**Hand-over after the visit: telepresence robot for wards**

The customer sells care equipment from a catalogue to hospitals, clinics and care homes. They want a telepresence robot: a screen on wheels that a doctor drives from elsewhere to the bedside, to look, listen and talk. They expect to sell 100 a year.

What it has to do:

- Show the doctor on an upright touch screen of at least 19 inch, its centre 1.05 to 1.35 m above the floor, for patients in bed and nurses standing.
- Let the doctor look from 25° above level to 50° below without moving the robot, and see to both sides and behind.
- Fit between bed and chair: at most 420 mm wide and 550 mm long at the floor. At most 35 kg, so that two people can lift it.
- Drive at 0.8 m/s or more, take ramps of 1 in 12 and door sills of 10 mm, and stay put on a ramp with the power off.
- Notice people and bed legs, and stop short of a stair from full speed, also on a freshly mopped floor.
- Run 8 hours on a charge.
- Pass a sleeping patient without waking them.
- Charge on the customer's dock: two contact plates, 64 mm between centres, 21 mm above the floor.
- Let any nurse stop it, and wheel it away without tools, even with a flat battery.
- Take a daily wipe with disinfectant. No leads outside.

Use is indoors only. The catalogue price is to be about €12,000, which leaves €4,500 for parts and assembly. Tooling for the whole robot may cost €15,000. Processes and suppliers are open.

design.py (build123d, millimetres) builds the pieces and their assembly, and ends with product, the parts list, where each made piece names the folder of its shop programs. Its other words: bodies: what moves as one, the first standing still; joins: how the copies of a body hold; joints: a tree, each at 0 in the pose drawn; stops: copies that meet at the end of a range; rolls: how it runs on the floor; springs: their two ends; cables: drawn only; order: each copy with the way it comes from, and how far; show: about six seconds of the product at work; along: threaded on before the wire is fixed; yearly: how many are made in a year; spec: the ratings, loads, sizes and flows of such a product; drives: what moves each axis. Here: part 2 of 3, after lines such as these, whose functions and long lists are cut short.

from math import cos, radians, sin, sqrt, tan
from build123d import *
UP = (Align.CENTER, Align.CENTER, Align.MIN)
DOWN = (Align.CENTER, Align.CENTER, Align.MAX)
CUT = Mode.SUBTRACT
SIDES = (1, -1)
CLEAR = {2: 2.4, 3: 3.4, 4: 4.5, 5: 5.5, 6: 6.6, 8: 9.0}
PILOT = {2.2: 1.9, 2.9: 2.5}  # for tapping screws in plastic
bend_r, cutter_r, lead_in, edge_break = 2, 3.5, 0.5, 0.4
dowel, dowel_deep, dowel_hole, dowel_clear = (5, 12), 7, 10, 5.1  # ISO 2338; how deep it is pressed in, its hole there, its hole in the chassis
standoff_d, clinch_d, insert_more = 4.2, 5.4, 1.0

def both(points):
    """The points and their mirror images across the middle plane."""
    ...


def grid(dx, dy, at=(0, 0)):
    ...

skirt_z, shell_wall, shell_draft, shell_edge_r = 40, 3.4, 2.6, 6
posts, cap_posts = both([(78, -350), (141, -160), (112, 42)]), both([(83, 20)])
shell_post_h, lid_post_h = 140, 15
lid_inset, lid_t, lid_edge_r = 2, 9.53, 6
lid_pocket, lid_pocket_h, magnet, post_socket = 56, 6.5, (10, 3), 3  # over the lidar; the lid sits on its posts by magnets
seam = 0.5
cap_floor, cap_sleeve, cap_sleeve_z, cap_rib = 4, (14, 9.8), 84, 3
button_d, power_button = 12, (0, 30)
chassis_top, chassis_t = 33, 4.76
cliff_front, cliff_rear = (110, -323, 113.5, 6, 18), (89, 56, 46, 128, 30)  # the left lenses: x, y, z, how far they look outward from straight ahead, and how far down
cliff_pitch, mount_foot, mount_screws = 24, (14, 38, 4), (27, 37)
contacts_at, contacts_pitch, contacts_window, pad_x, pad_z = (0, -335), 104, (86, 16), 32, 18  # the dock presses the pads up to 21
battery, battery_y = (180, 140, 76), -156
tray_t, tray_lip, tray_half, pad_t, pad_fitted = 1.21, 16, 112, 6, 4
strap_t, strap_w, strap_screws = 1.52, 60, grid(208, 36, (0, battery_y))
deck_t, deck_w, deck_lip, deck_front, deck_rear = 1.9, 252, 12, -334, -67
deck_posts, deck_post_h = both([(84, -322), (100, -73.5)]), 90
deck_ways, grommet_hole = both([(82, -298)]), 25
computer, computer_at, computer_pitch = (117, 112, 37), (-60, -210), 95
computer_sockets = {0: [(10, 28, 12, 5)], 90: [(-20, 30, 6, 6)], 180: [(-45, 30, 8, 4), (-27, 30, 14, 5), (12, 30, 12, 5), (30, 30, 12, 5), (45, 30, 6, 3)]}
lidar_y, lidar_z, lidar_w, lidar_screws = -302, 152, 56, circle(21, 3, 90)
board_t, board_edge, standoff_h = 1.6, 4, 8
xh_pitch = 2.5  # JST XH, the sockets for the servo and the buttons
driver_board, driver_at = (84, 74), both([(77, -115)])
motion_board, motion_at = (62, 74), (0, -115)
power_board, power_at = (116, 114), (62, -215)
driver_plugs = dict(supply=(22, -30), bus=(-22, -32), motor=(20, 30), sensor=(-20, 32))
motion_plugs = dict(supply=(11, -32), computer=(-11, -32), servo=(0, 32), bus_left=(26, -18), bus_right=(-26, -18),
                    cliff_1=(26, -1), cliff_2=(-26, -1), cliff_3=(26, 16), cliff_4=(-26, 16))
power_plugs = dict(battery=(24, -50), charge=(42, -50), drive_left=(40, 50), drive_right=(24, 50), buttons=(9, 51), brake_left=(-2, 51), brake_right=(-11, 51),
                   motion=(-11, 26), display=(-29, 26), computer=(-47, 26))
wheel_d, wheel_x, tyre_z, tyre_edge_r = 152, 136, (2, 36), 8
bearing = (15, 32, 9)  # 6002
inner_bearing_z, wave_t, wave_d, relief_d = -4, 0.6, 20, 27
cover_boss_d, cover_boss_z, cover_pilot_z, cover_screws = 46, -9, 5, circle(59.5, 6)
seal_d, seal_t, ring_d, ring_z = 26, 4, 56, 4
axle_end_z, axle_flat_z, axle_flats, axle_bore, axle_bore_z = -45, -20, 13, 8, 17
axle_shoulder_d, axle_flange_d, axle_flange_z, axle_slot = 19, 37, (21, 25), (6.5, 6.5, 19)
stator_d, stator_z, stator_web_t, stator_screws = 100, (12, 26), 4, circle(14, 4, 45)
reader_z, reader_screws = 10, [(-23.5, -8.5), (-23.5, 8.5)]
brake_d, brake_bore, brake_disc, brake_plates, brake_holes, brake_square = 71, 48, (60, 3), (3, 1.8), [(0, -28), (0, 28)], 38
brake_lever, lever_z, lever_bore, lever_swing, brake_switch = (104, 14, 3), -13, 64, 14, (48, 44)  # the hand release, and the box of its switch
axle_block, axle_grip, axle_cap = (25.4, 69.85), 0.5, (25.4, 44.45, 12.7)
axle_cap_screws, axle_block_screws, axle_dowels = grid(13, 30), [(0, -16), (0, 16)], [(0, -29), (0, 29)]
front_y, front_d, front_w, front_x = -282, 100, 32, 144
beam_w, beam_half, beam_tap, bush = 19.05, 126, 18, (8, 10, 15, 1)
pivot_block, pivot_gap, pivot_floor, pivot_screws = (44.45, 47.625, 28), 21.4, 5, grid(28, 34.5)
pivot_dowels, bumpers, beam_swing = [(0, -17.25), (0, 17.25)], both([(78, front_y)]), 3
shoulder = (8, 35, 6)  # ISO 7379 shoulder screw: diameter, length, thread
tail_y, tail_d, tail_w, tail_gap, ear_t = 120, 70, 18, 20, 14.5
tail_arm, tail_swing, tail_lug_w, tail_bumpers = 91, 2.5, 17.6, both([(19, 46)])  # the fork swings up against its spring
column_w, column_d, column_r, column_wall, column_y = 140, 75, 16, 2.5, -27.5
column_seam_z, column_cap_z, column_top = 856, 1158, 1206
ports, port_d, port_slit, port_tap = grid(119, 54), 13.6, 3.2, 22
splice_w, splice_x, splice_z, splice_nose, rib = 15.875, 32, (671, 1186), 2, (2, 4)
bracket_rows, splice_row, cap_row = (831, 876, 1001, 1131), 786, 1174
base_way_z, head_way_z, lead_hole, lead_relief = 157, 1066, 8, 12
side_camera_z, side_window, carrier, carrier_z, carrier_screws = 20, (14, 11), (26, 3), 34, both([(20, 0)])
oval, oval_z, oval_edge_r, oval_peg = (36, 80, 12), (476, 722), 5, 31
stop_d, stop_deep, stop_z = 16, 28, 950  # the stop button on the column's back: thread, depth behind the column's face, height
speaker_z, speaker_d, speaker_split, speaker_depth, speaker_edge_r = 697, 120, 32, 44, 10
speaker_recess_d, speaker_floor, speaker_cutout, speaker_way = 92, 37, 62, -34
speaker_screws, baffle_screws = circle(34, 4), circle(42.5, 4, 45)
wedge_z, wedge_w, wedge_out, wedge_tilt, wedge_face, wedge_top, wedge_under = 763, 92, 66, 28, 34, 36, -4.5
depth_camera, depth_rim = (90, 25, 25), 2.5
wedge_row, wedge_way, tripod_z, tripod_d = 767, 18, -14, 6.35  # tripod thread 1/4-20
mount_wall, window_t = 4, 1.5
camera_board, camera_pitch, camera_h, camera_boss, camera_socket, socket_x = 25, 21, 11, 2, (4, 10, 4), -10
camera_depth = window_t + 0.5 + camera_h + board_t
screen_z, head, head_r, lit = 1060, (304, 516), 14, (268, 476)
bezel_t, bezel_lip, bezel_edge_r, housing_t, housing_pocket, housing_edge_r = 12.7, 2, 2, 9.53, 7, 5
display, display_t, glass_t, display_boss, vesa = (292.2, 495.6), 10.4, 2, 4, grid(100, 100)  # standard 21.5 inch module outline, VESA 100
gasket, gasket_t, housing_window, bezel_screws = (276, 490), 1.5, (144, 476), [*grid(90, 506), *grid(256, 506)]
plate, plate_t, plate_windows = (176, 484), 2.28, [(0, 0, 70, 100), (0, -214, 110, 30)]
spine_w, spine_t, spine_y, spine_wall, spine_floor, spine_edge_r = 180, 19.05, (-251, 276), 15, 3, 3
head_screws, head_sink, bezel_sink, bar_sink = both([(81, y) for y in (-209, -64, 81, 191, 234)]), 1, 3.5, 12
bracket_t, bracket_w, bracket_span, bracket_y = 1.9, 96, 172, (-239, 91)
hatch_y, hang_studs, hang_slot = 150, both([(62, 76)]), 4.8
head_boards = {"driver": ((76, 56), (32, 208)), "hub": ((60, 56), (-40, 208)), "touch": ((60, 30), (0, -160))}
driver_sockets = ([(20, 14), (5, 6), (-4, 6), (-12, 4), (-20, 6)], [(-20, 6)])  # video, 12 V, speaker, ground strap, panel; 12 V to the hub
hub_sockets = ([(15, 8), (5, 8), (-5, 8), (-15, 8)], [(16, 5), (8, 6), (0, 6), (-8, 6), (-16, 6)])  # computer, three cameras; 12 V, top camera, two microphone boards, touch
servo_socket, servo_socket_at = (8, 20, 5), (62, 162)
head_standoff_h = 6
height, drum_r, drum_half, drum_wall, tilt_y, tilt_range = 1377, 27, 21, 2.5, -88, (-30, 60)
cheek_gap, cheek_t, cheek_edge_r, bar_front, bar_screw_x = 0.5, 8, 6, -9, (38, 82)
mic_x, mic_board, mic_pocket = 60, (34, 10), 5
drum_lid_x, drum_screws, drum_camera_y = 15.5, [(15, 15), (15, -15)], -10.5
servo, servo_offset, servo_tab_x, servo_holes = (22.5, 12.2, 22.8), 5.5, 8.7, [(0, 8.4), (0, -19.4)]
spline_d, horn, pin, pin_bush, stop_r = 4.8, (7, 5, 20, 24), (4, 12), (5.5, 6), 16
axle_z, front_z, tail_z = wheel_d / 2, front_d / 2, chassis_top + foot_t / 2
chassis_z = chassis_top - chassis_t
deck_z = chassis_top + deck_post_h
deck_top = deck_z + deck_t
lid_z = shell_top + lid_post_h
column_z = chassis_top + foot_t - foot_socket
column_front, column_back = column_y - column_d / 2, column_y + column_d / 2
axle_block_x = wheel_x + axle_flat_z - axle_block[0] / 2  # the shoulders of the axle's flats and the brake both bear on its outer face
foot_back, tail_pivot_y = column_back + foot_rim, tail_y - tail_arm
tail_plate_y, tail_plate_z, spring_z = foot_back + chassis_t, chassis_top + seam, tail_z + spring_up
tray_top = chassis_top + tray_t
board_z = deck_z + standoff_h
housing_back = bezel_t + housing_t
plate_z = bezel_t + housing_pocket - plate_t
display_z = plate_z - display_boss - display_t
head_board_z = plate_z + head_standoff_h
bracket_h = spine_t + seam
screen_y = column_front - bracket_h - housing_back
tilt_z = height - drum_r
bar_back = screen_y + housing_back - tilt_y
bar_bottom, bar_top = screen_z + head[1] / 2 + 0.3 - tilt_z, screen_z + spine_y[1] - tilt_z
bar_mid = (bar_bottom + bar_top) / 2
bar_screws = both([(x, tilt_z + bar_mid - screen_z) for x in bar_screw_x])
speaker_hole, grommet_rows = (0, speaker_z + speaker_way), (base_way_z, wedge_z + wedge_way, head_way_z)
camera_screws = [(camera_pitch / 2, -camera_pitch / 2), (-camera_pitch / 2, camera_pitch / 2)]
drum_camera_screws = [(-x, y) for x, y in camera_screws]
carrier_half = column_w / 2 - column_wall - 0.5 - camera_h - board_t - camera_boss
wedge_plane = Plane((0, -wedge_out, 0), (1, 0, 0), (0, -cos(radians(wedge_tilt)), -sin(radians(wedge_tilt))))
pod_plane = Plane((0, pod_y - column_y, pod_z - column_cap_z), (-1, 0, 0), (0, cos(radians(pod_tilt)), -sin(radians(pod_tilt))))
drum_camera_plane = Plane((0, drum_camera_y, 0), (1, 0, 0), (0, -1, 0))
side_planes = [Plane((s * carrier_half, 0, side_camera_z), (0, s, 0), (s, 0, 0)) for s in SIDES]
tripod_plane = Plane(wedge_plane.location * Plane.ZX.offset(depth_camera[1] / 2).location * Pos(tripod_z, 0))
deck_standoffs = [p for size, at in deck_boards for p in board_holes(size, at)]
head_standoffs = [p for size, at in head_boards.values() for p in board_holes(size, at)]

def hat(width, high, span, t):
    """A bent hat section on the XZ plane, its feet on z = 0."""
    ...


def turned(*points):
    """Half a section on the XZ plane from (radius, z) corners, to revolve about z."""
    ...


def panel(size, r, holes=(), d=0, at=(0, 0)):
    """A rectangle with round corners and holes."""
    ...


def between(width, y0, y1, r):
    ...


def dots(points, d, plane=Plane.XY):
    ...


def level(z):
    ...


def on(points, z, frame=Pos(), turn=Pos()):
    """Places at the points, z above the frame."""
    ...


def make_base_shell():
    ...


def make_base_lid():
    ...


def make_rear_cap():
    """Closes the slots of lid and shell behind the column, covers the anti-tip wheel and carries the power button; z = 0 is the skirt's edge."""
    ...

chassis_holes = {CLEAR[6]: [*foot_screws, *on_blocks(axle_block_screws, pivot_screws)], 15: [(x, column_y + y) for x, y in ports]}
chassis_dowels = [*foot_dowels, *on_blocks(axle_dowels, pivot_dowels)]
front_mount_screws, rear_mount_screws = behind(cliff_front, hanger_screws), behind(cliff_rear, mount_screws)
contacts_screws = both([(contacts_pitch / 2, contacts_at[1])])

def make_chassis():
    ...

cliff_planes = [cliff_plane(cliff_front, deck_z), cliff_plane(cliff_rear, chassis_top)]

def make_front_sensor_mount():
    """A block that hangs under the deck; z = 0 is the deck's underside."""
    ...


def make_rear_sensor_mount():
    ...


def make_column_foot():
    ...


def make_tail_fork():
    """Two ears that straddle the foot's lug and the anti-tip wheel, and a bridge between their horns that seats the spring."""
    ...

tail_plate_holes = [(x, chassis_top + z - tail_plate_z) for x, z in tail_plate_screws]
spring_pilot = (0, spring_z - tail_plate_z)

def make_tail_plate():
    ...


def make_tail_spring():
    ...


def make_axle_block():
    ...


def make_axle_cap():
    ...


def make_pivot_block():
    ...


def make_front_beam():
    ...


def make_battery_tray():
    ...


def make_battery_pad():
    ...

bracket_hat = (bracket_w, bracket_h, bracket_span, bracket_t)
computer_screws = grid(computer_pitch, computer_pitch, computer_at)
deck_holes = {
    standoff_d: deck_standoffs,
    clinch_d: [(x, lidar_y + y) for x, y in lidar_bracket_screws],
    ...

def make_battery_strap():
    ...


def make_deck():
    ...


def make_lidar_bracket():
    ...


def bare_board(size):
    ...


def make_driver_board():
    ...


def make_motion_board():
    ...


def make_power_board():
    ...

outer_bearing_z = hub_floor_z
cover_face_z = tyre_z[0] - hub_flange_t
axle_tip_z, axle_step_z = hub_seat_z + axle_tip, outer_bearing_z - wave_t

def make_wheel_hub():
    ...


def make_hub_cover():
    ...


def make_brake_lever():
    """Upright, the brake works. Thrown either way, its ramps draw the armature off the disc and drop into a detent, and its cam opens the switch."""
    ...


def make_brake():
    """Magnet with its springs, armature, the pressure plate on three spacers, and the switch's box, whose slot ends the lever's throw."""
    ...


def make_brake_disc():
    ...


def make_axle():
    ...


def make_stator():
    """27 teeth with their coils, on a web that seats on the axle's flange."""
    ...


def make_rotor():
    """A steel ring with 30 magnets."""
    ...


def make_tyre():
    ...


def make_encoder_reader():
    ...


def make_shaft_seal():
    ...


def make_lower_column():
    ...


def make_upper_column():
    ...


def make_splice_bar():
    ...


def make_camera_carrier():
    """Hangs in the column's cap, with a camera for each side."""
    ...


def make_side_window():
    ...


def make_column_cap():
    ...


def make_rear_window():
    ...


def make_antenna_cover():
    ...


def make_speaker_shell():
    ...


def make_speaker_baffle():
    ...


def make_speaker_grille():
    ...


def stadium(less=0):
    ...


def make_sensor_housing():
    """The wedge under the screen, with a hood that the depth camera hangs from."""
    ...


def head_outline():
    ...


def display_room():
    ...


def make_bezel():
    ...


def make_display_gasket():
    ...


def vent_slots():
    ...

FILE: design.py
def make_rear_housing():
    with BuildPart() as housing:
        extrude(head_outline(), amount=housing_t)
        fillet(housing.edges().group_by(Axis.Z)[-1], housing_edge_r)
        extrude(display_room(), amount=housing_pocket, mode=CUT)
        extrude(panel(housing_window, 8), amount=housing_t, mode=CUT)
        extrude(vent_slots(), amount=housing_t, mode=CUT)
        extrude(dots(head_screws, CLEAR[5]), amount=housing_t, mode=CUT)
        extrude(dots(bezel_screws, CLEAR[3]), amount=housing_t, mode=CUT)
        extrude(dots(bezel_screws, 6.2, level(housing_t)), amount=-bezel_sink, mode=CUT)
    return housing.part


def plate_outline():
    with BuildSketch() as outline:
        add(panel(plate, 5, vesa, CLEAR[4]))
        add(dots(head_screws, clinch_d), mode=CUT)
        add(dots([*head_standoffs, *hang_studs], standoff_d), mode=CUT)
        for x, y, w, h in plate_windows:
            add(panel((w, h), 8, at=(x, y)), mode=CUT)
    return outline.sketch


def make_display_plate():
    with BuildPart() as display_plate:
        extrude(plate_outline(), amount=plate_t)
    return display_plate.part


bracket_holes = {CLEAR[5]: both([(splice_x, z - screen_z) for z in bracket_rows]), 38: [(0, head_way_z - screen_z), (0, -100), (0, -150)]}
bracket_screws = [p for p in head_screws if p[1] < hatch_y]
hatch_screws = [p for p in head_screws if p[1] > hatch_y]


def hang_slots(places):
    """Open at the top of the bracket's flanges, with a flared mouth; the screen's studs drop in and carry it."""
    with BuildSketch() as slots:
        for x, y in places:
            with Locations((x, y - standoff_d / 2)):
                RectangleRounded(hang_slot, 30, 2, align=(Align.CENTER, Align.MIN))
            with Locations((x, bracket_y[1])):
                Rectangle(2 * hang_slot, 2 * hang_slot, rotation=45)
    return slots.sketch


def make_screen_bracket():
    with BuildPart() as bracket:
        extrude(Pos(0, sum(bracket_y) / 2) * hat(*bracket_hat), amount=(bracket_y[1] - bracket_y[0]) / 2, both=True)
        extrude(dots(bracket_screws, 5), amount=bracket_t, mode=CUT)
        extrude(hang_slots(hang_studs), amount=bracket_t, mode=CUT)
        for d, points in bracket_holes.items():
            extrude(dots(points, d), amount=bracket_h, mode=CUT)
    return bracket.part


def spine_sketches():
    """The cover's outline, the same run on past the seam, its room, the relief for the bracket's flanges and the window for its crown."""
    low, past = spine_y[0], hatch_y + 20
    return dict(outline=between(spine_w, low, hatch_y - seam / 2, 0.5), rim=between(spine_w, low, past, 4), room=between(spine_w - 2 * spine_wall, low + 4, past, 8),
                relief=between(bracket_span + 1, bracket_y[0] - 3, bracket_y[1] + 3, cutter_r), window=between(bracket_w + 2, bracket_y[0] - 2, cap_row + 12 - screen_z, cutter_r))


def hatch_sketches():
    """The hatch's outline, the same run on past the seam, its room, and ways for the drum and the microphone leads."""
    top, past = spine_y[1], hatch_y - 20
    return dict(outline=between(spine_w, hatch_y + seam / 2, top, 0.5), rim=between(spine_w, past, top, 4), room=between(spine_w - 2 * spine_wall, past, top - 17, 8),
                throat=between(2 * (drum_half + cheek_gap), top - 30, top + 10, cutter_r), notch=between(2 * (drum_half + cheek_gap), top - 7, top + 10, cutter_r),
                leads=[panel((8, 22), cutter_r, at=(x, top - 15)) for x in (mic_x + 8, -mic_x - 8)])


def spine_piece(shape, pockets, screws):
    with BuildPart() as spine:
        extrude(shape["rim"], amount=spine_t)
        fillet(spine.edges().group_by(Axis.Z)[-1], spine_edge_r)
        extrude(shape["outline"], amount=spine_t, mode=Mode.INTERSECT)
        for pocket, deep in ((shape["room"], spine_t - spine_floor), *pockets):
            extrude(pocket, amount=deep, mode=CUT)
        for points, d, sink_d, sink in screws:
            extrude(dots(points, d), amount=spine_t, mode=CUT)
            extrude(dots(points, sink_d, level(spine_t)), amount=-sink, mode=CUT)
    return spine.part


def make_spine_cover():
    shape = spine_sketches()
    return spine_piece(shape, [(shape["relief"], bracket_t), (shape["window"], spine_t)], [(bracket_screws, CLEAR[4], 8.5, head_sink)])


def make_spine_hatch():
    """The spine above the column: it carries the top camera, and every plug of the head lies under it."""
    shape = hatch_sketches()
    return spine_piece(shape, [(shape["throat"], spine_t - spine_floor), (shape["notch"], spine_t), *[(way, 6) for way in shape["leads"]]],
                       [(hatch_screws, CLEAR[4], 8.5, head_sink), (bar_screws, CLEAR[3], 6.2, bar_sink)])


# ---------------------------------------------------------------- Top camera
cheek_x = drum_half + cheek_gap


def camera_bar():
    """Half of the bar over the screen, with its cheek and a pocket for two microphones; the left one."""
    back = Plane.XZ.offset(-bar_back)
    with BuildPart() as bar:
        extrude(dots([(0, 0)], 2 * drum_r, Plane.YZ.offset(cheek_x)), amount=cheek_t)
        fillet(bar.edges().group_by(Axis.X)[-1], cheek_edge_r)
        with Locations((0, bar_back, bar_top + 0.3)):
            Box(spine_w, 2 * drum_r, drum_r, align=(Align.CENTER, Align.MIN, Align.MAX), mode=CUT)
        with BuildSketch(back) as front:
            with Locations((0.1, bar_bottom)):
                Rectangle(spine_w / 2 - 0.1, bar_top - bar_bottom, align=Align.MIN)
            fillet(front.vertices().group_by(Axis.X)[-1].sort_by(Axis.Y)[-1], 4)
        extrude(amount=bar_back - bar_front)
        extrude(dots([(0, 0)], 2 * drum_r + 1.2, Plane.YZ), amount=cheek_x, mode=CUT)
        extrude(back * panel((mic_board[0] + 1, mic_board[1] + 1), 1, at=(mic_x, bar_mid)), amount=mic_pocket, mode=CUT)
        extrude(dots([(mic_x + s * 12, bar_mid) for s in SIDES], 1.5, back), amount=bar_back - bar_front, mode=CUT)
        extrude(dots([(mic_x, bar_mid)], PILOT[2.2], back), amount=mic_pocket + 6, mode=CUT)
        extrude(dots([(x, bar_mid) for x in bar_screw_x], PILOT[2.9], back), amount=8, mode=CUT)
    return bar.part


def horn_outline(more=0):
    with BuildSketch() as outline:
        Circle(horn[0] / 2 + more)
        RectangleRounded(horn[1] + 2 * more, horn[2] + 2 * more, horn[1] / 2 - 0.1)
    return outline.sketch


def make_left_camera_bar():
    with BuildPart() as bar:
        add(camera_bar())
        extrude(Plane.YZ.offset(cheek_x) * horn_outline(0.1), amount=horn[3] - cheek_x, mode=CUT)
        extrude(dots([(0, 0)], CLEAR[2], Plane.YZ), amount=cheek_x + cheek_t, mode=CUT)
        extrude(dots([(0, 0)], 4.8, Plane.YZ.offset(cheek_x + cheek_t)), amount=-2.5, mode=CUT)
    return bar.part


def make_right_camera_bar():
    inner = Plane.YZ.offset(-cheek_x)
    with BuildPart() as bar:
        add(mirror(camera_bar(), Plane.YZ, mode=Mode.PRIVATE))
        extrude(dots([(0, 0)], pin_bush[0] + 0.1, inner), amount=-pin_bush[1], mode=CUT)
        with BuildSketch(inner):
            with BuildLine(mode=Mode.PRIVATE):
                sweep_of_peg = CenterArc((0, 0), stop_r, 90 + tilt_range[0] - 1, tilt_range[1] - tilt_range[0] + 2)
            SlotArc(sweep_of_peg, 3.8)
        extrude(amount=-2.5, mode=CUT)
    return bar.part


def make_camera_drum():
    end, bore = Plane.YZ.offset(-drum_half), 2 * (drum_r - drum_wall)
    with BuildPart() as drum:
        extrude(dots([(0, 0)], 2 * drum_r, end), amount=2 * drum_half - 2)
        extrude(dots([(0, 0)], bore, end.offset(drum_wall)), amount=2 * drum_half, mode=CUT)
        extrude(dots(drum_screws, 7.6, end), amount=drum_half + drum_lid_x)
        extrude(dots(drum_screws, PILOT[2.2], Plane.YZ.offset(drum_lid_x)), amount=-8, mode=CUT)
        extrude(dots([(0, 0)], 9, end), amount=7.5)
        extrude(dots([(0, 0)], pin[0] + 0.1, end), amount=6.5, mode=CUT)
        extrude(dots([(0, stop_r)], 3, end), amount=-2.5)
        with Locations(Plane.XZ.offset(drum_r - 5)):
            Cone(6, 11, 5, align=UP, mode=CUT)
        with BuildSketch(Plane.YZ.offset(-17)):
            with BuildLine(mode=Mode.PRIVATE):
                cable_way = CenterArc((0, 0), drum_r - 1, 230, 82)
            SlotArc(cable_way, 4.6)
        extrude(amount=6, mode=CUT)
    return drum.part


def make_drum_lid():
    """Closes the drum, and carries the camera and the servo."""
    inner = Plane.YZ.offset(drum_lid_x)
    with BuildPart() as lid:
        extrude(dots([(0, 0)], 2 * drum_r, Plane.YZ.offset(drum_half)), amount=-2)
        extrude(dots([(0, 0)], 2 * (drum_r - drum_wall) - 0.4, inner), amount=drum_half - drum_lid_x)
        extrude(dots(servo_holes, 4.6, inner), amount=servo_tab_x + 2.5 - drum_lid_x)
        with Locations((drum_lid_x, drum_camera_y + 1.5, 0)):
            Box(drum_lid_x + 13, 2.4, camera_board + 1, align=(Align.MAX, Align.MIN, Align.CENTER))
        extrude(drum_camera_plane * Pos(-2, 0) * panel((camera_socket[0] + 5.2, camera_socket[1] + 2), 0.5, at=(socket_x, 0)), amount=-5, mode=CUT)  # for the camera's plug
        extrude(dots(drum_camera_screws, 5, drum_camera_plane), amount=-1.5)
        extrude(dots(drum_camera_screws, PILOT[2.2], drum_camera_plane), amount=-3.9, mode=CUT)
        extrude(dots(servo_holes, PILOT[2.2], Plane.YZ.offset(servo_tab_x)), amount=10.5, mode=CUT)
        extrude(dots([(0, 0)], 12, inner), amount=drum_half, mode=CUT)
        extrude(dots(drum_screws, CLEAR[2], inner), amount=drum_half, mode=CUT)
        extrude(dots(drum_screws, 4.8, Plane.YZ.offset(drum_half)), amount=-2.2, mode=CUT)
    return lid.part


# ---------------------------------------------------------------- Bought units
def make_servo():
    top = drum_lid_x - 0.3
    with BuildPart() as case:
        with Locations((top, 0, -servo_offset)):
            Box(*servo, align=(Align.MAX, Align.CENTER, Align.CENTER))
        extrude(Plane.YZ.offset(servo_tab_x) * panel((servo[1], 32.4), 3, servo_holes, CLEAR[2], at=(0, -servo_offset)), amount=2.5)
        extrude(dots([(0, 0)], 11.6, Plane.YZ.offset(top)), amount=4)
        extrude(dots([(0, 0)], 4.9, Plane.YZ.offset(top)), amount=4, mode=CUT)
    return case.part


def make_servo_shaft():
    with BuildPart() as shaft:
        extrude(dots([(0, 0)], spline_d, Plane.YZ.offset(horn[3] - 1)), amount=drum_lid_x + 0.8 - horn[3])
        extrude(dots([(0, 0)], 2, Plane.YZ.offset(horn[3] - 1)), amount=-5, mode=CUT)
    return shaft.part


def make_servo_horn():
    with BuildPart() as arm:
        extrude(dots([(0, 0)], horn[0], Plane.YZ.offset(horn[3])), amount=-4.4)
        extrude(Plane.YZ.offset(horn[3]) * panel(horn[1:3], horn[1] / 2 - 0.1), amount=-2)
        extrude(dots([(0, 0)], spline_d, Plane.YZ.offset(horn[3] - 1)), amount=-4, mode=CUT)
        extrude(dots([(0, 0)], CLEAR[2], Plane.YZ.offset(horn[3])), amount=-4, mode=CUT)
    return arm.part


def make_camera():
    with BuildPart() as camera:
        extrude(panel((camera_board, camera_board), 1.5, grid(camera_pitch, camera_pitch), CLEAR[2]), amount=board_t)
        Box(14, 14, board_t + 4, align=UP)
        Cylinder(6, board_t + camera_h, align=UP)  # M12 x 0.5 lens
        extrude(dots([(0, 0)], 8, level(board_t + camera_h)), amount=-1, mode=CUT)
        with Locations((socket_x, 0)):
            Box(*camera_socket, align=DOWN)  # socket with its plug
    return camera.part


def make_depth_camera():
    with BuildPart() as case:
        extrude(stadium(), amount=-depth_camera[2])
        fillet(case.edges().group_by(Axis.Z)[-1], 1)
        extrude(stadium(depth_rim), amount=-1, mode=CUT)
        extrude(dots([(tripod_z, 0)], tripod_d, Plane.ZX.offset(depth_camera[1] / 2)), amount=-8, mode=CUT)
        extrude(level(-depth_camera[2]) * panel((8.4, 2.6), 1.2), amount=6, mode=CUT)  # USB-C
    return case.part


def make_depth_glass():
    """With the eyes of two infrared cameras, the pattern projector and a colour camera."""
    with BuildPart() as glass:
        extrude(level(-1) * stadium(depth_rim), amount=1)
        extrude(dots([(x, 0) for x in (-32, -11, 18, 32)], 8), amount=-0.3, mode=CUT)
    return glass.part


def make_module(size, parts_h=7, sockets=()):
    """A bought circuit board, its parts drawn as one block with keyed sockets in its lower and upper edge."""
    with BuildPart() as module:
        add(bare_board(size))
        extrude(panel((size[0] - 18, size[1] - 2), 1), amount=board_t + parts_h)
        for s, edge in zip(SIDES, sockets):
            for x, wide in edge:
                with Locations((x, -s * size[1] / 2, board_t + parts_h / 2)):
                    Box(wide, 12, 4, mode=CUT)
    return module.part


def make_microphone_board():
    with BuildPart() as board:
        extrude(panel(mic_board, 1, [(0, 0)], CLEAR[2]), amount=board_t)
        with Locations(*both([(12, 0)])):
            Box(4, 3, board_t + 1.1, align=UP)
    return board.part


def make_slab(size, t, r=2):
    with BuildPart() as slab:
        extrude(panel(size, r), amount=t)
    return slab.part


def make_display_panel():
    with BuildPart() as lcd:
        extrude(panel(display, 4), amount=display_t - glass_t)
        extrude(dots(vesa, 10), amount=display_t - glass_t + display_boss)
        extrude(dots(vesa, 4, level(display_t - glass_t + display_boss)), amount=-7, mode=CUT)
    return lcd.part


def make_speaker():
    with BuildPart() as speaker:
        revolve(turned((0, -24), (22.5, -24), (22.5, -14), (16, -14), (30.5, -2), (30.5, 0), (38, 0), (38, 2.5), (29, 2.5), (27, 4), (25, 2), (10, -7), (6, -4), (0, -3)), Axis.Z)
        extrude(dots(speaker_screws, CLEAR[3]), amount=2.5, mode=CUT)
    return speaker.part


def make_battery():
    with BuildPart() as pack:
        Box(*battery, align=UP)
        fillet(pack.edges(), 4)
        with Locations((deck_ways[0][0] - 12, -battery[1] / 2, 55)):
            Box(18, 12, 12)  # plug
    return pack.part


def make_computer():
    with BuildPart() as case:
        extrude(panel(computer[:2], 8), amount=computer[2])
        with Locations((0, 0, computer[2])):
            with GridLocations(8, 0, 12, 1):
                Box(4, computer[1], 4, align=DOWN, mode=CUT)  # heat sink fins
        extrude(dots(grid(computer_pitch, computer_pitch), 3), amount=6, mode=CUT)
        for turn, sockets in computer_sockets.items():
            face = Rot(0, 0, turn) * Plane.XZ.offset(computer[0 if turn % 180 else 1] / 2).location
            for x, z, w, h in sockets:
                extrude(face * panel((w + 1.2, h + 1.2), 1, at=(x, z)), amount=1.5)
                extrude(face * panel((w, h), 0.4, at=(x, z)), amount=1.5, mode=CUT)
    return case.part


def make_lidar():
    with BuildPart() as lidar:
        extrude(panel((lidar_w, lidar_w), 10), amount=21)
        Cylinder(23, 41, align=UP)
        fillet(lidar.edges().group_by(Axis.Z)[-1], 3)
        extrude(dots(lidar_screws, 3), amount=6, mode=CUT)
    return lidar.part


def make_cliff_sensor():
    with BuildPart() as sensor:
        extrude(panel((cliff_pitch + 8, 12), 3, both([(cliff_pitch / 2, 0)]), CLEAR[3]), amount=2)
        Box(15, 12, 9, align=UP)
        Cylinder(3.5, 3, align=DOWN)
    return sensor.part


def make_charge_contacts():
    with BuildPart() as block:
        extrude(panel((contacts_pitch + 12, 22), 4, both([(contacts_pitch / 2, 0)]), CLEAR[4]), amount=3)
        Box(contacts_window[0] + 4, 22, 14, align=UP)
        with Locations(*both([(pad_x, 0)])):
            Box(16, 12, chassis_top - pad_z, align=DOWN)
        chamfer(block.edges().filter_by(Axis.X).group_by(Axis.Z)[0], 4)  # they ride up onto the dock's plates
    return block.part


def make_omni_wheel():
    """Two rows of eight barrel rollers between smooth side discs."""
    rim, roller_r, roller_half = front_d / 2, 6.5, 11
    end_r = sqrt(rim**2 - roller_half**2) - (rim - roller_r)
    with BuildPart() as roller:
        with BuildSketch():
            with BuildLine():
                Polyline((end_r, -roller_half), (1.5, -roller_half), (1.5, -13), (0, -13), (0, 13), (1.5, 13), (1.5, roller_half), (end_r, roller_half))
                ThreePointArc((end_r, roller_half), (roller_r, 0), (end_r, -roller_half))
            make_face()
        revolve(axis=Axis.Y)
    with BuildPart() as wheel:
        Cylinder(rim - 2.5, front_w)
        chamfer(wheel.edges().filter_by(GeomType.CIRCLE), 1)
        for z, start in ((-7.3, 0), (7.3, 22.5)):
            with Locations((0, 0, z)):
                with PolarLocations(rim - roller_r, 8, start):
                    Box(2 * roller_r + 1, 2 * roller_half + 1, 2 * roller_r + 0.8, mode=CUT)
                    add(roller.part)
        revolve(turned((0, -16), (7.5, -16), (7.5, -14.1), (11.03, -14.1), (11.03, 6.1), (8, 6.1), (8, 16), (0, 16)), Axis.Z, mode=CUT)
    return wheel.part


def make_omni_bearing():
    """The wheel's two ball bearings on their sleeve."""
    with BuildPart() as sleeve:
        revolve(turned((4.1, beam_half - front_x), (6, beam_half - front_x), (6, -14), (11, -14), (11, 6), (6.5, 6), (6.5, 7), (4.1, 7)), Axis.Z)
    return sleeve.part


def make_tail_wheel():
    with BuildPart() as wheel:
        Cylinder(tail_d / 2, tail_w)
        fillet(wheel.edges().filter_by(GeomType.CIRCLE), 5)
        Cylinder(8, tail_gap - 0.5)
        Cylinder(shoulder[0] / 2 + 0.05, tail_gap, mode=CUT)
    return wheel.part


def make_button(proud):
    with BuildPart() as button:
        revolve(turned((0, -20), (5, -20), (5, -12), (button_d / 2, -12), (button_d / 2, 0), (7, 0), (7, 0.6), (5.5, 1.5), (4.4, 1.5), (4.4, 0.8), (4.2, 0.8), (4.2, proud), (0, proud)), Axis.Z)
    return button.part


def make_stop_button():
    """A mushroom head on a neck, its switch behind the thread."""
    r = stop_d / 2
    with BuildPart() as button:
        revolve(turned((0, -stop_deep), (r - 1, -stop_deep), (r - 1, -14), (r, -14), (r, 0), (12, 0), (12, 3), (9, 3), (9, 12), (20, 15), (20, 22), (15, 26), (0, 26)), Axis.Z)
    return button.part


def make_grommet(hole, wall, lip):
    r = hole / 2
    with BuildPart() as grommet:
        revolve(turned((r - lip, -2), (r + lip, -2), (r + lip, 0), (r, 0), (r, wall), (r + lip, wall), (r + lip, wall + 2), (r - lip, wall + 2)), Axis.Z)
    return grommet.part


# ---------------------------------------------------------------- Standard parts
def make_ring(bore, outside, z0, z1, edge=0):
    with BuildPart() as ring:
        extrude(dots([(0, 0)], outside, level(z0)), amount=z1 - z0)
        if bore:
            extrude(dots([(0, 0)], bore, level(z0)), amount=z1 - z0, mode=CUT)
        if edge:
            chamfer(ring.edges().filter_by(GeomType.CIRCLE), edge)
    return ring.part


def make_flanged(bore, outside, flange_d, flange_t, long):
    """A flanged bush or a clinch nut: the flange on z = 0, the shank below it."""
    with BuildPart() as part:
        revolve(turned((bore / 2, -long), (outside / 2, -long), (outside / 2, 0), (flange_d / 2, 0), (flange_d / 2, flange_t), (bore / 2, flange_t)), Axis.Z)
    return part.part


def make_screw(d, long, head_d, head_h, key, domed=False, shoulder_d=0, shoulder_l=0):
    tip, r = min(0.12 * d, 0.6), head_d / 2
    crown = [(r, 0.15 * head_h), (0.9 * r, 0.4 * head_h), (0.4 * r + 0.4, head_h)] if domed else [(r, 0.9 * head_h), (0.9 * r, head_h)]
    shank = [(d / 2, -shoulder_l), (shoulder_d / 2, -shoulder_l), (shoulder_d / 2, 0)] if shoulder_d else [(d / 2, 0)]
    with BuildPart() as screw:
        revolve(turned((0, -long), (d / 2 - tip, -long), (d / 2, tip - long), *shank, (r, 0), *crown, (0, head_h)), Axis.Z)
        with BuildSketch(level(head_h)):
            RegularPolygon(key / 2, 6, major_radius=False)
        extrude(amount=-0.55 * head_h, mode=CUT)
    return screw.part


def make_cap_screw(d, long):
    return make_screw(d, long, {3: 5.5, 4: 7, 6: 10, 8: 13}[d], d, {3: 2.5, 4: 3, 6: 5, 8: 6}[d])


def make_button_screw(d, long):
    return make_screw(d, long, 1.9 * d if d < 6 else 10.5, 0.55 * d, {3: 2, 4: 2.5, 5: 3, 6: 4}[d], domed=True)


def make_pan_screw(d, long):
    return make_screw(d, long, *{2: (4, 1.6, 1.3), 2.2: (4.2, 1.83, 1.4), 2.9: (5.5, 2.41, 1.8)}[d], domed=True)


def make_hex(flats, high, bore, bore_deep, stud=0):
    """A panel nut, or a spacer with a tapped hole below and a stud or a second hole on top."""
    with BuildPart() as part:
        with BuildSketch():
            RegularPolygon(flats / 2, 6, major_radius=False)
        extrude(amount=high)
        if stud:
            Cylinder(bore / 2, high + stud, align=UP)
        else:
            extrude(dots([(0, 0)], bore, level(high)), amount=-bore_deep, mode=CUT)
        Cylinder(bore / 2, bore_deep, align=UP, mode=CUT)
    return part.part


# ---------------------------------------------------------------- Places
FLIP = Rot(180, 0, 0)
WHEELS = [Plane((s * wheel_x, 0, axle_z), (0, 0, 1), (s, 0, 0)).location for s in SIDES]
FRONTS = [Plane((s * front_x, front_y, front_z), (0, 0, 1), (s, 0, 0)).location for s in SIDES]
HEAD = Plane((0, screen_y, screen_z), (-1, 0, 0), (0, 1, 0)).location
FACE = Pos(0, column_front, 0) * Plane.XZ.location  # on the column's front: x, height, out
OVALS = [Plane((0, column_back, z), (-1, 0, 0), (0, 1, 0)).location for z in oval_z]
STOP = Plane((0, column_back, stop_z), (-1, 0, 0), (0, 1, 0)).location
SPEAKER = FACE * Pos(0, speaker_z)
WEDGE = Pos(0, column_front, wedge_z) * wedge_plane.location
CAP = Pos(0, column_y, column_cap_z)
POD = CAP * pod_plane.location
TILT = Pos(0, tilt_y, tilt_z)
ACROSS = TILT * Plane.YZ.location  # on the tilt axis: y, z, x
MICS = [TILT * Plane((s * mic_x, bar_back - mic_pocket, bar_mid), (-1, 0, 0), (0, 1, 0)).location for s in SIDES]
DRUM_CAMERA = TILT * drum_camera_plane.location
SIDE_CAMERAS = [CAP * face.offset(camera_boss).location for face in side_planes]
MOUNTS = [[Pos(s * x, y, z) * Rot(0, 0, s * turn) for s in SIDES] for (x, y, _, turn, _), z in ((cliff_front, deck_z), (cliff_rear, chassis_top))]
CLIFFS = [place * face.location for pair, face in zip(MOUNTS, cliff_planes) for place in pair]
TAIL_PLATE = Plane((0, foot_back, tail_plate_z), (-1, 0, 0), (0, 1, 0)).location
TAIL_PIVOT, TAIL_WHEEL = (Pos(0, y, tail_z) * Rot(0, 90, 0) for y in (tail_pivot_y, tail_y))


def on_wheels(points, z, turn=Pos()):
    return [place for wheel in WHEELS for place in on(points, z, wheel, turn)]


if __name__ == "__main__":
    m6x25, m3x10, m4x8_cap, m4x30, m8x30, m8x40 = (make_cap_screw(*size) for size in ((6, 25), (3, 10), (4, 8), (4, 30), (8, 30), (8, 40)))
    m3x6, m3x8, m4x8, m4x12, m4x25, m5x16, m6x16 = (make_button_screw(*size) for size in ((3, 6), (3, 8), (4, 8), (4, 12), (4, 25), (5, 16), (6, 16)))
    m2x6, st22x65, st22x95, st29x95, st29x13 = (make_pan_screw(*size) for size in ((2, 6), (2.2, 6.5), (2.2, 9.5), (2.9, 9.5), (2.9, 13)))
    shoulder_screw = make_screw(shoulder[2], shoulder[1] + 11, 13, 5.5, 4, shoulder_d=shoulder[0] - 0.03, shoulder_l=shoulder[1])
    inner_ring, outer_ring = make_ring(bearing[0], 20.4, 0, bearing[2], 0.3), make_ring(21, bearing[1], 0, bearing[2], 0.3)
    hub, hub_cover, axle, stator, rotor, tyre = make_wheel_hub(), make_hub_cover(), make_axle(), make_stator(), make_rotor(), make_tyre()
    reader, seal, encoder_ring, wave_washer = make_encoder_reader(), make_shaft_seal(), make_ring(44, ring_d - 0.1, 0, 2, 0.3), make_ring(bearing[0] + 0.3, wave_d, 0, wave_t)
    block, cap, omni, omni_bearing, cliff_sensor = make_axle_block(), make_axle_cap(), make_omni_wheel(), make_omni_bearing(), make_cliff_sensor()
    beam_bush, bumper, clinch_nut = make_flanged(bush[0] + 0.03, bush[1] + 0.03, *bush[2:], 8), make_ring(0, 10, -3, 0), make_flanged(4, clinch_d, 7.9, 2, 0.9)
    standoff, head_standoff = make_ring(3, standoff_d, 0, standoff_h), make_ring(3, standoff_d, 0, head_standoff_h)
    m3_insert, lid_magnet, dowel_pin, stud_washer = make_ring(3, 3 + insert_more, -4, 0), make_ring(0, magnet[0], 0, magnet[1]), make_ring(0, dowel[0], 0, dowel[1], 0.5), make_ring(3.2, 7, 0, 0.5)
    brake, disc, lever, front_mount, rear_mount, side_pane = make_brake(), make_brake_disc(), make_brake_lever(), make_front_sensor_mount(), make_rear_sensor_mount(), make_side_window()
    shell_post, lid_post, deck_post = make_hex(8, shell_post_h, 4, 10, 6), make_hex(8, lid_post_h + post_socket, 4, 6, 10), make_hex(8, deck_post_h, 4, 10, 6)
    button_nut = make_hex(14, 2.5, button_d, 2.5)
    deck_grommet, column_grommet, lead_grommet = make_grommet(grommet_hole, deck_t, 3), make_grommet(grommet_hole, column_wall, 3), make_grommet(lead_hole, column_wall, 1.5)
    driver, splice_bar, antenna_cover, antenna = make_driver_board(), make_splice_bar(), make_antenna_cover(), make_slab((14, 42), 0.8)
    camera, microphones = make_camera(), make_microphone_board()
    shoulder_head = shoulder[1] - pivot_gap / 2

    assembly = Compound(children=[
        Pos(0, 0, chassis_z) * make_chassis(),  # Chassis-1
        Pos(0, 0, chassis_top) * make_column_foot(),  # Column foot-1
        *[p * block for p in on(both([(axle_block_x, 0)]), chassis_top)],  # Axle block
        Pos(0, front_y, chassis_top) * make_pivot_block(),  # Pivot block-1
        *[p * dowel_pin for p in on(chassis_dowels, chassis_top + dowel_deep - dowel[1])],  # Dowel
        *[p * m6x16 for p in on(chassis_holes[CLEAR[6]], chassis_z, turn=FLIP)],  # Chassis screw
        *[p * cap for p in on(both([(axle_block_x, 0)]), axle_z + axle_flats / 2 + axle_cap[2] / 2)],  # Axle cap
        *[p * m6x25 for s in SIDES for p in on(axle_cap_screws, axle_z + axle_flats / 2 + axle_cap[2], Pos(s * axle_block_x, 0))],  # Clamp screw
        *[p * axle for p in WHEELS],  # Axle
        *[p * stator for p in WHEELS],  # Motor stator
        *[p * m4x8_cap for p in on_wheels(stator_screws, axle_flange_z[0], FLIP)],  # Stator screw, thread lock
        *[p * reader for p in WHEELS],  # Encoder read head
        *[p * m2x6 for p in on_wheels(reader_screws, reader_z - board_t, FLIP)],  # Read head screw
        *[p * Pos(0, 0, z) * inner_ring for p in WHEELS for z in (inner_bearing_z, outer_bearing_z)],  # Bearing inner ring
        *[p * Pos(0, 0, z) * outer_ring for p in WHEELS for z in (inner_bearing_z, outer_bearing_z)],  # Bearing outer ring
        *[p * Pos(0, 0, axle_step_z) * wave_washer for p in WHEELS],  # Wave washer
        *[p * hub for p in WHEELS],  # Wheel hub
        *[p * rotor for p in WHEELS],  # Motor rotor
        *[p * tyre for p in WHEELS],  # Tyre
        *[p * hub_cover for p in WHEELS],  # Hub cover
        *[p * Pos(0, 0, ring_z) * encoder_ring for p in WHEELS],  # Encoder ring
        *[p * Pos(0, 0, cover_boss_z) * seal for p in WHEELS],  # Shaft seal
        *[p * m3x10 for p in on_wheels(cover_screws, cover_face_z, FLIP)],  # Hub screw, thread lock
        *[p * brake for p in WHEELS],  # Brake
        *[p * disc for p in WHEELS],  # Brake disc
        *[p * lever for p in WHEELS],  # Brake lever
        *[p * m4x30 for p in on_wheels(brake_holes, axle_flat_z - axle_block[0], FLIP)],  # Brake screw, thread lock
        Pos(0, front_y, front_z) * make_front_beam(),  # Front beam-1
        *[Pos(0, front_y + s * beam_w / 2, front_z) * Rot(-s * 90, 0, 0) * beam_bush for s in SIDES],  # Beam bush
        Pos(0, front_y - shoulder_head, front_z) * Rot(90, 0, 0) * shoulder_screw,  # Shoulder screw, thread lock-1
        *[p * bumper for p in on(bumpers, chassis_top, turn=FLIP)],  # Beam bumper
        *[p * omni for p in FRONTS],  # Omni wheel
        *[p * omni_bearing for p in FRONTS],  # Omni wheel bearing
        *[p * Pos(0, 0, 7) * m8x40 for p in FRONTS],  # Wheel screw, thread lock
        TAIL_WHEEL * make_tail_wheel(),  # Anti-tip wheel-1
        *[p * Pos(0, 0, shoulder[1] - tail_gap / 2) * shoulder_screw for p in (TAIL_WHEEL, TAIL_PIVOT)],  # Shoulder screw, thread lock
        Pos(0, tail_pivot_y, tail_z) * make_tail_fork(),  # Tail fork-1
        *[TAIL_PIVOT * turn * Pos(0, 0, tail_lug_w / 2) * beam_bush for turn in (Pos(), FLIP)],  # Tail bush
        *[p * bumper for p in on(tail_bumpers, chassis_top, turn=FLIP)],  # Tail bumper

        TAIL_PLATE * make_tail_plate(),  # Tail plate-1
        *[p * m5x16 for p in on(tail_plate_holes, chassis_t, TAIL_PLATE)],  # Tail plate screw, thread lock
        TAIL_PLATE * Pos(*spring_pilot, chassis_t) * make_cap_screw(6, 8),  # Spring pilot screw, thread lock-1
        TAIL_PLATE * Pos(*spring_pilot, chassis_t) * make_tail_spring(),  # Tail spring-1
        *[p * front_mount for p in MOUNTS[0]],  # Front sensor mount
        *[p * rear_mount for p in MOUNTS[1]],  # Rear sensor mount
        *[p * st29x95 for p in on(front_mount_screws, deck_top)],  # Front mount screw
        *[p * m3x8 for p in on(rear_mount_screws, chassis_top + mount_foot[2])],  # Sensor mount screw
        *[p * cliff_sensor for p in CLIFFS],  # Cliff sensor
        *[p * st29x95 for face in CLIFFS for p in on(both([(cliff_pitch / 2, 0)]), 0, face, FLIP)],  # Cliff sensor screw
        Pos(*contacts_at, chassis_top) * make_charge_contacts(),  # Charge contacts-1
        *[p * m4x8 for p in on(contacts_screws, chassis_top + 3)],  # Contacts screw
        Pos(0, battery_y, chassis_top) * make_battery_tray(),  # Battery tray-1
        Pos(0, battery_y, tray_top) * make_battery_pad(),  # Battery pad-1
        Pos(0, battery_y, tray_top + pad_fitted) * make_battery(),  # Battery-1
        Pos(0, battery_y, tray_top) * make_battery_strap(),  # Battery strap-1
        *[p * m4x8 for p in on(strap_screws, tray_top + strap_t)],  # Strap screw
        Pos(0, 0, deck_z) * make_deck(),  # Deck-1
        *[p * deck_post for p in on(deck_posts, deck_z, turn=FLIP)],  # Deck post
        *[p * m4x8 for p in on(deck_posts, deck_top)],  # Deck screw
        *[p * standoff for p in on(deck_standoffs, deck_z)],  # Deck standoff
        *[p * clinch_nut for p in on(deck_holes[clinch_d], deck_z, turn=FLIP)],  # Deck nut
        *[p * deck_grommet for p in on(deck_ways, deck_z)],  # Deck grommet
        *[p * driver for p in on(driver_at, board_z)],  # Motor driver board
        Pos(*motion_at, board_z) * make_motion_board(),  # Motion board-1
        Pos(*power_at, board_z) * make_power_board(),  # Power board-1
        *[p * m3x6 for p in on(deck_standoffs, board_z + board_t)],  # Board screw
        Pos(*computer_at, deck_top) * make_computer(),  # Computer-1
        *[p * m3x6 for p in on(computer_screws, deck_z, turn=FLIP)],  # Computer screw
        Pos(0, lidar_y, deck_top) * make_lidar_bracket(),  # Lidar bracket-1
        Pos(0, lidar_y, lidar_z) * make_lidar(),  # Lidar-1
        *[p * m3x6 for p in on(lidar_screws, lidar_z - deck_t, Pos(0, lidar_y), FLIP)],  # Lidar screw
        *[p * m4x8 for p in on(deck_holes[clinch_d], deck_top + deck_t)],  # Lidar bracket screw
        Pos(0, 0, skirt_z) * make_base_shell(),  # Base shell-1
        Pos(0, 0, lid_z) * make_base_lid(),  # Base lid-1
        *[p * lid_magnet for p in on(posts, lid_z + post_socket)],  # Lid magnet
        *[p * lid_post for p in on(posts, lid_z + post_socket, turn=FLIP)],  # Lid post
        *[p * shell_post for p in on([*posts, *cap_posts], chassis_top + shell_post_h, turn=FLIP)],  # Shell post
        Pos(0, 0, skirt_z) * make_rear_cap(),  # Rear cap-1
        *[p * m4x12 for p in on(cap_posts, chassis_top + shell_post_h + cap_floor)],  # Rear cap screw
        Pos(*power_button, lid_z + lid_t) * make_button(1.5),  # Power button-1
        Pos(*power_button, lid_z + lid_t - shell_wall - 2.5) * button_nut,  # Button nut-1
        STOP * make_stop_button(),  # Stop button-1
        STOP * Pos(0, 0, -column_wall - 3) * make_hex(19, 3, stop_d, 3),  # Stop button nut-1
        Pos(0, column_y, column_z) * make_lower_column(),  # Lower column-1
        *[p * m8x30 for p in on(ports, chassis_top, Pos(0, column_y), FLIP)],  # Column screw
        Pos(0, column_y, column_seam_z) * make_upper_column(),  # Upper column-1
        *[p * splice_bar for p in on(both([(splice_x, column_front + column_wall + splice_w / 2)]), splice_z[0])],  # Splice bar
        *[p * m5x16 for p in on(both([(splice_x, splice_row), (splice_x, cap_row)]), 0, FACE)],  # Splice screw
        *[p * column_grommet for p in on([(0, z) for z in grommet_rows], -column_wall, FACE)],  # Column grommet
        CAP * make_column_cap(),  # Column cap-1
        CAP * make_camera_carrier(),  # Camera carrier-1
        *[p * st29x95 for p in on(carrier_screws, carrier_z, CAP, FLIP)],  # Carrier screw
        *[CAP * face.offset(column_w / 2 - window_t - carrier_half).location * side_pane for face in side_planes],  # Side window
        POD * Pos(0, 0, -window_t) * make_rear_window(),  # Rear window-1
        *[p * Pos(0, 0, -column_wall) * lead_grommet for p in [*OVALS, *on([speaker_hole], 0, FACE)]],  # Lead grommet
        *[p * antenna_cover for p in OVALS],  # Antenna cover
        *[p * Pos(0, 0, oval[2] - 3.3) * antenna for p in OVALS],  # Antenna
        SPEAKER * make_speaker_shell(),  # Speaker shell-1
        SPEAKER * make_speaker_baffle(),  # Speaker baffle-1
        SPEAKER * Pos(0, 0, speaker_floor) * make_speaker(),  # Speaker-1
        SPEAKER * Pos(0, 0, speaker_depth - 1.2) * make_speaker_grille(),  # Speaker grille-1
        *[p * st29x13 for p in on(baffle_screws, speaker_floor, SPEAKER)],  # Baffle screw
        *[p * st29x95 for p in on(speaker_screws, speaker_floor + 2.5, SPEAKER)],  # Speaker screw
        Pos(0, column_front, wedge_z) * make_sensor_housing(),  # Sensor housing-1
        WEDGE * make_depth_camera(),  # Depth camera-1
        WEDGE * make_depth_glass(),  # Depth camera glass-1
        Pos(0, column_front, wedge_z) * tripod_plane.offset(mount_wall).location * make_screw(tripod_d, 9.5, 11.1, 3.4, 4, domed=True),  # Tripod screw-1
        *[p * m5x16 for p in on(both([(splice_x, speaker_z), (splice_x, wedge_row)]), mount_wall, FACE)],  # Module screw
        *[p * camera for p in [DRUM_CAMERA, POD * Pos(0, 0, -camera_depth), *SIDE_CAMERAS]],  # Camera
        *[p * st22x65 for p in [*on(drum_camera_screws, board_t, DRUM_CAMERA), *on(camera_screws, board_t - camera_depth, POD), *[q for face in SIDE_CAMERAS for q in on(camera_screws, board_t, face)]]],  # Camera screw
        HEAD * Pos(0, 0, housing_back) * make_spine_cover(),  # Spine cover-1
        HEAD * Pos(0, 0, housing_back) * make_spine_hatch(),  # Spine hatch-1
        HEAD * Pos(0, 0, housing_back) * make_screen_bracket(),  # Screen bracket-1
        *[p * m5x16 for p in on(both([(splice_x, z) for z in bracket_rows]), bracket_t, FACE)],  # Bracket screw
        HEAD * make_bezel(),  # Bezel-1
        *[p * m3_insert for p in on(bezel_screws, bezel_t, HEAD)],  # Bezel insert
        HEAD * Pos(0, 0, bezel_lip) * make_display_gasket(),  # Display gasket-1
        HEAD * Pos(0, 0, display_z) * make_slab(display, glass_t, 4),  # Touch glass-1
        HEAD * Pos(0, 0, display_z + glass_t) * make_display_panel(),  # Display panel-1
        HEAD * Pos(0, 0, plate_z) * make_display_plate(),  # Display plate-1
        *[p * m4x8 for p in on(vesa, plate_z + plate_t, HEAD)],  # Display screw
        *[p * clinch_nut for p in on(head_screws, plate_z, HEAD, FLIP)],  # Plate nut
        *[p * head_standoff for p in on(head_standoffs, plate_z, HEAD)],  # Plate standoff
        *[p * standoff for p in on(hang_studs, plate_z, HEAD)],  # Hanging stud
        *[p * stud_washer for p in on(hang_studs, plate_z + standoff_h, HEAD)],  # Stud washer
        *[p * m3x6 for p in on(hang_studs, plate_z + standoff_h + 0.5, HEAD)],  # Stud screw
        HEAD * Pos(*servo_socket_at, plate_z + plate_t) * make_slab(servo_socket[:2], servo_socket[2], 0.5),  # Servo socket-1
        HEAD * Pos(*head_boards["driver"][1], head_board_z) * make_module(head_boards["driver"][0], sockets=driver_sockets),  # Display driver-1
        HEAD * Pos(*head_boards["hub"][1], head_board_z) * make_module(head_boards["hub"][0], sockets=hub_sockets),  # USB hub-1
        HEAD * Pos(*head_boards["touch"][1], head_board_z) * make_module(head_boards["touch"][0], 3),  # Touch controller-1
        *[p * m3x6 for p in on(head_standoffs, head_board_z + board_t, HEAD)],  # Head board screw
        HEAD * Pos(0, 0, bezel_t) * make_rear_housing(),  # Rear housing-1
        *[p * m3x10 for p in on(bezel_screws, housing_back - bezel_sink, HEAD)],  # Bezel screw
        *[p * m4x25 for p in on([*bracket_screws, *hatch_screws], housing_back + spine_t - head_sink, HEAD)],  # Head screw
        TILT * make_left_camera_bar(),  # Left camera bar-1
        TILT * make_right_camera_bar(),  # Right camera bar-1
        *[p * st29x13 for p in on(bar_screws, housing_back + spine_t - bar_sink, HEAD)],  # Camera bar screw
        *[p * microphones for p in MICS],  # Microphone board
        *[p * Pos(0, 0, board_t) * st22x65 for p in MICS],  # Microphone screw
        TILT * make_camera_drum(),  # Camera drum-1
        TILT * make_drum_lid(),  # Drum lid-1
        *[p * st22x95 for p in on(drum_screws, drum_half - 2.2, ACROSS)],  # Drum screw
        TILT * make_servo(),  # Tilt servo-1
        TILT * make_servo_shaft(),  # Servo shaft-1
        TILT * make_servo_horn(),  # Servo horn-1
        *[p * st22x95 for p in on(servo_holes, servo_tab_x, ACROSS, FLIP)],  # Servo screw
        ACROSS * Pos(0, 0, cheek_x + cheek_t - 2.5) * make_pan_screw(2, 8),  # Horn screw-1
        ACROSS * Pos(0, 0, 6.5 - drum_half - pin[1]) * make_ring(0, pin[0], 0, pin[1], 0.4),  # Tilt pin-1
        ACROSS * Pos(0, 0, -cheek_x - pin_bush[1]) * make_ring(pin[0] + 0.05, pin_bush[0], 0, pin_bush[1], 0.2),  # Tilt bush-1
    ])


# ---------------------------------------------------------------- Product
BLACK, GLOSS, POWDER = "#141416 plastic", "#0e0e10 plastic", "#18181a paint"
X, Y, Z = Vector(1, 0, 0), Vector(0, 1, 0), Vector(0, 0, 1)


def made(name, material, finish, **more):
    return {name: {"folder": name.lower().replace(" ", "_"), "material": material, "finish": finish, **more}}


def unit(what, material, finish, grams, threads=(), **more):
    return {"bought": what, "material": material, "finish": finish, "grams": grams, **({"threads": list(threads)} if threads else {}), **more}


def thread(d, points, z0, z1, male=False, pitch=None):
    return [{"male": male, "d": d, "pitch": pitch or {2: 0.4, 3: 0.5, 4: 0.7, 6: 1}[d], "from": [x, y, z0], "to": [x, y, z1]} for x, y in points]


def copies(name, last, first=1):
    return [f"{name}-{k}" for k in range(first, last + 1)]


def share(name, each, k):
    """The copies of a piece that belong to the k-th wheel or side."""
    return copies(name, each * k, each * (k - 1) + 1)


def put(names, way=Z, travel=60):
    return {"put": [names] if isinstance(names, str) else names, "from": [round(v, 4) for v in way], "travel": travel}


def put_along(name, *moves):
    return {"put": [name], "path": [list(move) for move in moves]}


def group(name, first, *steps):
    return {"group": name, "steps": [{"put": [first] if isinstance(first, str) else first}, *steps]}


def lead(d, *corners, finish="black rubber", end_on="frame"):
    """A cable along straight runs between corners, bent at a little over three diameters."""
    p, through = [Vector(c) for c in corners], []
    for k, here in enumerate(p):
        before, after = (here - p[k - 1] if k else p[1] - here), (p[k + 1] - here if k < len(p) - 1 else here - p[k - 1])
        back = 3.3 * d * tan(radians(before.get_angle(after) / 2))
        ends = [(here - before.normalized() * back, before), (here + after.normalized() * back, after)] if back > 0.05 else [(here, before)]
        through += [["frame", [round(v, 2) for v in at], [round(v, 3) for v in way.normalized()]] for at, way in ends]
    through[-1][0] = end_on
    return {"d": d, "finish": finish, "through": through}


def plug(at, place, z):
    """Up from a plug on a board of the deck to the height z."""
    x, y = at[0] + place[0], at[1] + place[1]
    return [(x, y, board_z + board_t + 1), (x, y, z)]


def jumper(d, a, b, z, *corners, finish="black rubber"):
    return lead(d, *plug(*a, z), *[(x, y, z) for x, y in corners], *reversed(plug(*b, z)), finish=finish)


def in_head(x, y, z):
    """A point in the head, x as the robot's."""
    return (x, screen_y + z, screen_z + y)


def at_place(place, x, y, z):
    return tuple((place * Pos(x, y, z)).position)


def head_socket(board, sockets, edge, k, before):
    """Toward a socket in the lower (0) or upper (1) edge of a board in the head, from so far before it."""
    (_, high), (x, y) = head_boards[board]
    return [in_head(-x - sockets[edge][k][0], y + (2 * edge - 1) * (high / 2 + out), socket_z) for out in (before, -1)]


def on_driver(edge, k, before=45):
    return head_socket("driver", driver_sockets, edge, k, before)


def on_hub(edge, k, before=45):
    return head_socket("hub", hub_sockets, edge, k, before)


def from_computer(k, before):
    """Out of a socket in the computer's back, past its plug."""
    return [(computer_at[0] - computer_sockets[180][k][0], computer_back + out, port_z) for out in (0, before)]


def on_power(name):
    return power_at, power_plugs[name]


def on_motion(name):
    return motion_at, motion_plugs[name]


def pole(socket, side):
    """One pin of an XT30 socket."""
    at, (x, y) = socket
    return at, (x + 2.5 * side, y)


def on_buttons(pin):
    """A pin of the buttons' socket, counted from 1."""
    at, (x, y) = on_power("buttons")
    return at, (x + xh_pitch * (pin - 2.5), y)


def from_button(z):
    """From under the power button, forward between the column and a post of the rear cap."""
    x, y = power_button
    return [(x, y, lid_z + lid_t - 20), (x, y, z), (62, y, z), (72, 4, z)]


def from_brake(s, y, z):
    """Up from the box on a brake, inboard of its lever."""
    x = s * (wheel_x + axle_flat_z + 3)
    return [(x, y, axle_z + brake_switch[0]), (x, y, z)]


def loop_leads(k, s):
    """One side of the stop loop: from the power board to the switch of a brake's lever, and on up the column to the stop button."""
    high, across = 169 + 2.2 * k, [(-100, -128), (60, -128)] if s < 0 else []
    x, y, ahead, low = s * 5, column_back - stop_deep + 4, column_front - 10, base_way_z - 5.5
    feed = lead(1.6, *from_brake(s, -6, 138), (s * 119, -40, 138), (s * 128, -60, 153), (s * 128, -116, high), *[(x, y, high) for x, y in across], *reversed(plug(*on_buttons(4 - k), high)), finish="orange rubber")
    return [feed, lead(1.6, (x, y, stop_z - 4), (x, y, low), (x, ahead, low), (s * 60, ahead, base_way_z), (s * 104, -44, base_way_z), (s * 104, 2, 140), *reversed(from_brake(s, 8, 140)), finish="orange rubber")]


def riser(x, dz, y):
    """In at the lower grommet, up the column in a lane of its own, and out at the upper grommet."""
    return [(x, y, base_way_z + dz), (x, y, head_way_z - dz)]


def motor_leads(k, s):
    at, inboard = driver_at[k], s * 77.5
    phases = lead(4, *plug(at, driver_plugs["motor"], 162), (inboard, -72, 162), (inboard, 0, 162), (inboard, 0, axle_z + 1.2), (s * (wheel_x + 16.8), 0, axle_z + 1.2), (s * (wheel_x + 16.8), 0, axle_z + 29.5), finish="orange rubber")
    sensors = lead(2.6, *plug(at, driver_plugs["sensor"], 153), (s * 84, -52, 153), (s * 82, -24, 153), (s * 82, -24, axle_z - 2.2), (s * 82, 0, axle_z - 2.2), (s * (wheel_x + 16.5), 0, axle_z - 2.2), (s * (wheel_x + 11), 0, axle_z - 24), finish="grey rubber")
    lane = s * 124
    across = [(-100, -136, 163), (-10, -136, 170), (30, -160, 170)] if s < 0 else []
    socket = plug(*on_power("brake_right"), 170) if s < 0 else plug(*on_power("brake_left"), 162)
    brake = lead(2, *from_brake(s, -16, 133), (s * 119, -44, 133), (lane, -62, 150), (lane, -128, 161), *across, *reversed(socket), finish="yellow rubber")
    return [phases, sensors, brake]


def cliff_leads(k, s):
    ahead, astern = ([at_place(CLIFFS[n], 0, -up, 5) for up in (6, 19)] for n in (k, k + 2))
    front = lead(2, *ahead, (s * 102, -314, 168), (s * 88, -290, 168), (s * 88, -190, 168), *reversed(plug(*on_motion(f"cliff_{k + 1}"), 168)), finish="grey rubber")
    rear = lead(2, *astern, (s * 95, 50, 90), (s * 93, 44, 147), (s * 93, -62, 147), (s * 45, -76, 147), *reversed(plug(*on_motion(f"cliff_{k + 3}"), 147)), finish="grey rubber")
    return [front, rear]


POLES = ((1, "red rubber"), (-1, "black rubber"))
computer_back, port_z = computer_at[1] + computer[1] / 2, deck_top + 30
socket_z, way_y = head_board_z + board_t + 3.5, head_way_z - screen_z
antenna_y, supply_y = column_back + oval[2] - 3.3, computer_at[1] + computer_sockets[90][0][0]
servo_x, servo_y = -servo_socket_at[0], servo_socket_at[1]
servo_z, mic_y = plate_z + plate_t + servo_socket[2] / 2, tilt_z + bar_mid - screen_z
cap_leads = [[at_place(face, socket_x, 0, -deep) for deep in (camera_socket[2], 26)] for face in (POD * Pos(0, 0, -camera_depth), *SIDE_CAMERAS)]
SERVO_WIRES = ((-1, "brown rubber"), (0, "red rubber"), (1, "orange rubber"))

# Supply rails
#   25.6 V, 15 A: battery - fuse F1 - the shunt of the charge gauge, on the power board.
#   Charge, 29.2 V, 7 A: contacts - fuse F2 of 10 A - a diode that keeps the bare contacts dead - shunt - battery. The power board's controller reads the dock's voltage.
#   System, 25.6 V, 5 A: fuse F3 - a soft-starting switch. The power button starts it and the controller holds it on, until the computer has shut down after a long press or on a low battery.
#   Stop loop, 25.6 V, 1 A: system - fuse F4 - the switch of the right brake's lever - stop button - the switch of the left one. It alone feeds the drive relay's coil, the drive transistors' gates and both brakes, 0.3 A each.
#   25.6 V drives, 2 x 150 W: drive relay K1 - soft-starting transistors, 4 A into the empty capacitors - two motor driver boards - three phases to each stator, 2.5 A rated and 7.5 A peak.
#   The controller reads the loop and both sides of the transistors, and drives again only if both had opened and the power button is then pressed. Two presses free the brakes for pushing by hand.
#   Stopped, flat or with a fuse blown, it is freed by the two levers under the lid, with no tool. They stay thrown, and while either is, the loop is open and nothing drives.
#   12 V, 3 A peak each: two converters on the power board - computer; display driver, which passes 12 V on to the panel and the USB hub, and whose amplifier feeds the speaker.
#   5 V, 1.2 A: power board - motion board - cliff sensors, tilt servo.   USB 5 V: computer - lidar, depth camera; hub - four cameras, two microphone boards, touch controller.
#   Hall sensors and encoder of each wheel go to its driver board; CAN joins both drivers and the power board to the motion board, a serial lead that to the computer. No fans.
#   No lead fits a socket with another pin-out: CAN is JST PH 3, 5 V with CAN PH 4, brakes PH 2, wheel sensors PH 7, cliff sensors ZH 3, servo XH 3, buttons XH 4, serial PicoBlade 3.
# The motion board allows 1.2 m/s2, 2.2 in a stop going forward, and 0.3 m/s in reverse. The cliff sensors see the floor in the wheels' tracks, 388 before the front wheels and 105 behind the axle.
# From top speed, with 50 ms of delay and the load that braking takes off the drive wheels, it stops in 225 on a dry floor (friction 0.6) and in 325 on a mopped one (0.3).
# Most leads of several cores are drawn as one line, and all without their plugs
cables = [
    lead(5, (deck_ways[0][0] - 12, battery_y - battery[1] / 2 - 6, tray_top + pad_fitted + 55), (deck_ways[0][0] - 2, deck_ways[0][1], tray_top + pad_fitted + 55), (deck_ways[0][0] - 2, deck_ways[0][1], 161), *reversed(plug(*on_power("battery"), 161)), finish="red rubber"),
    lead(4, (pad_x, contacts_at[1], chassis_top + 14), (pad_x, contacts_at[1], 76), (deck_ways[0][0] + 1, deck_ways[0][1] - 5.5, 76), (deck_ways[0][0] + 1, deck_ways[0][1] - 5.5, 154), *reversed(plug(*on_power("charge"), 154)), finish="red rubber"),
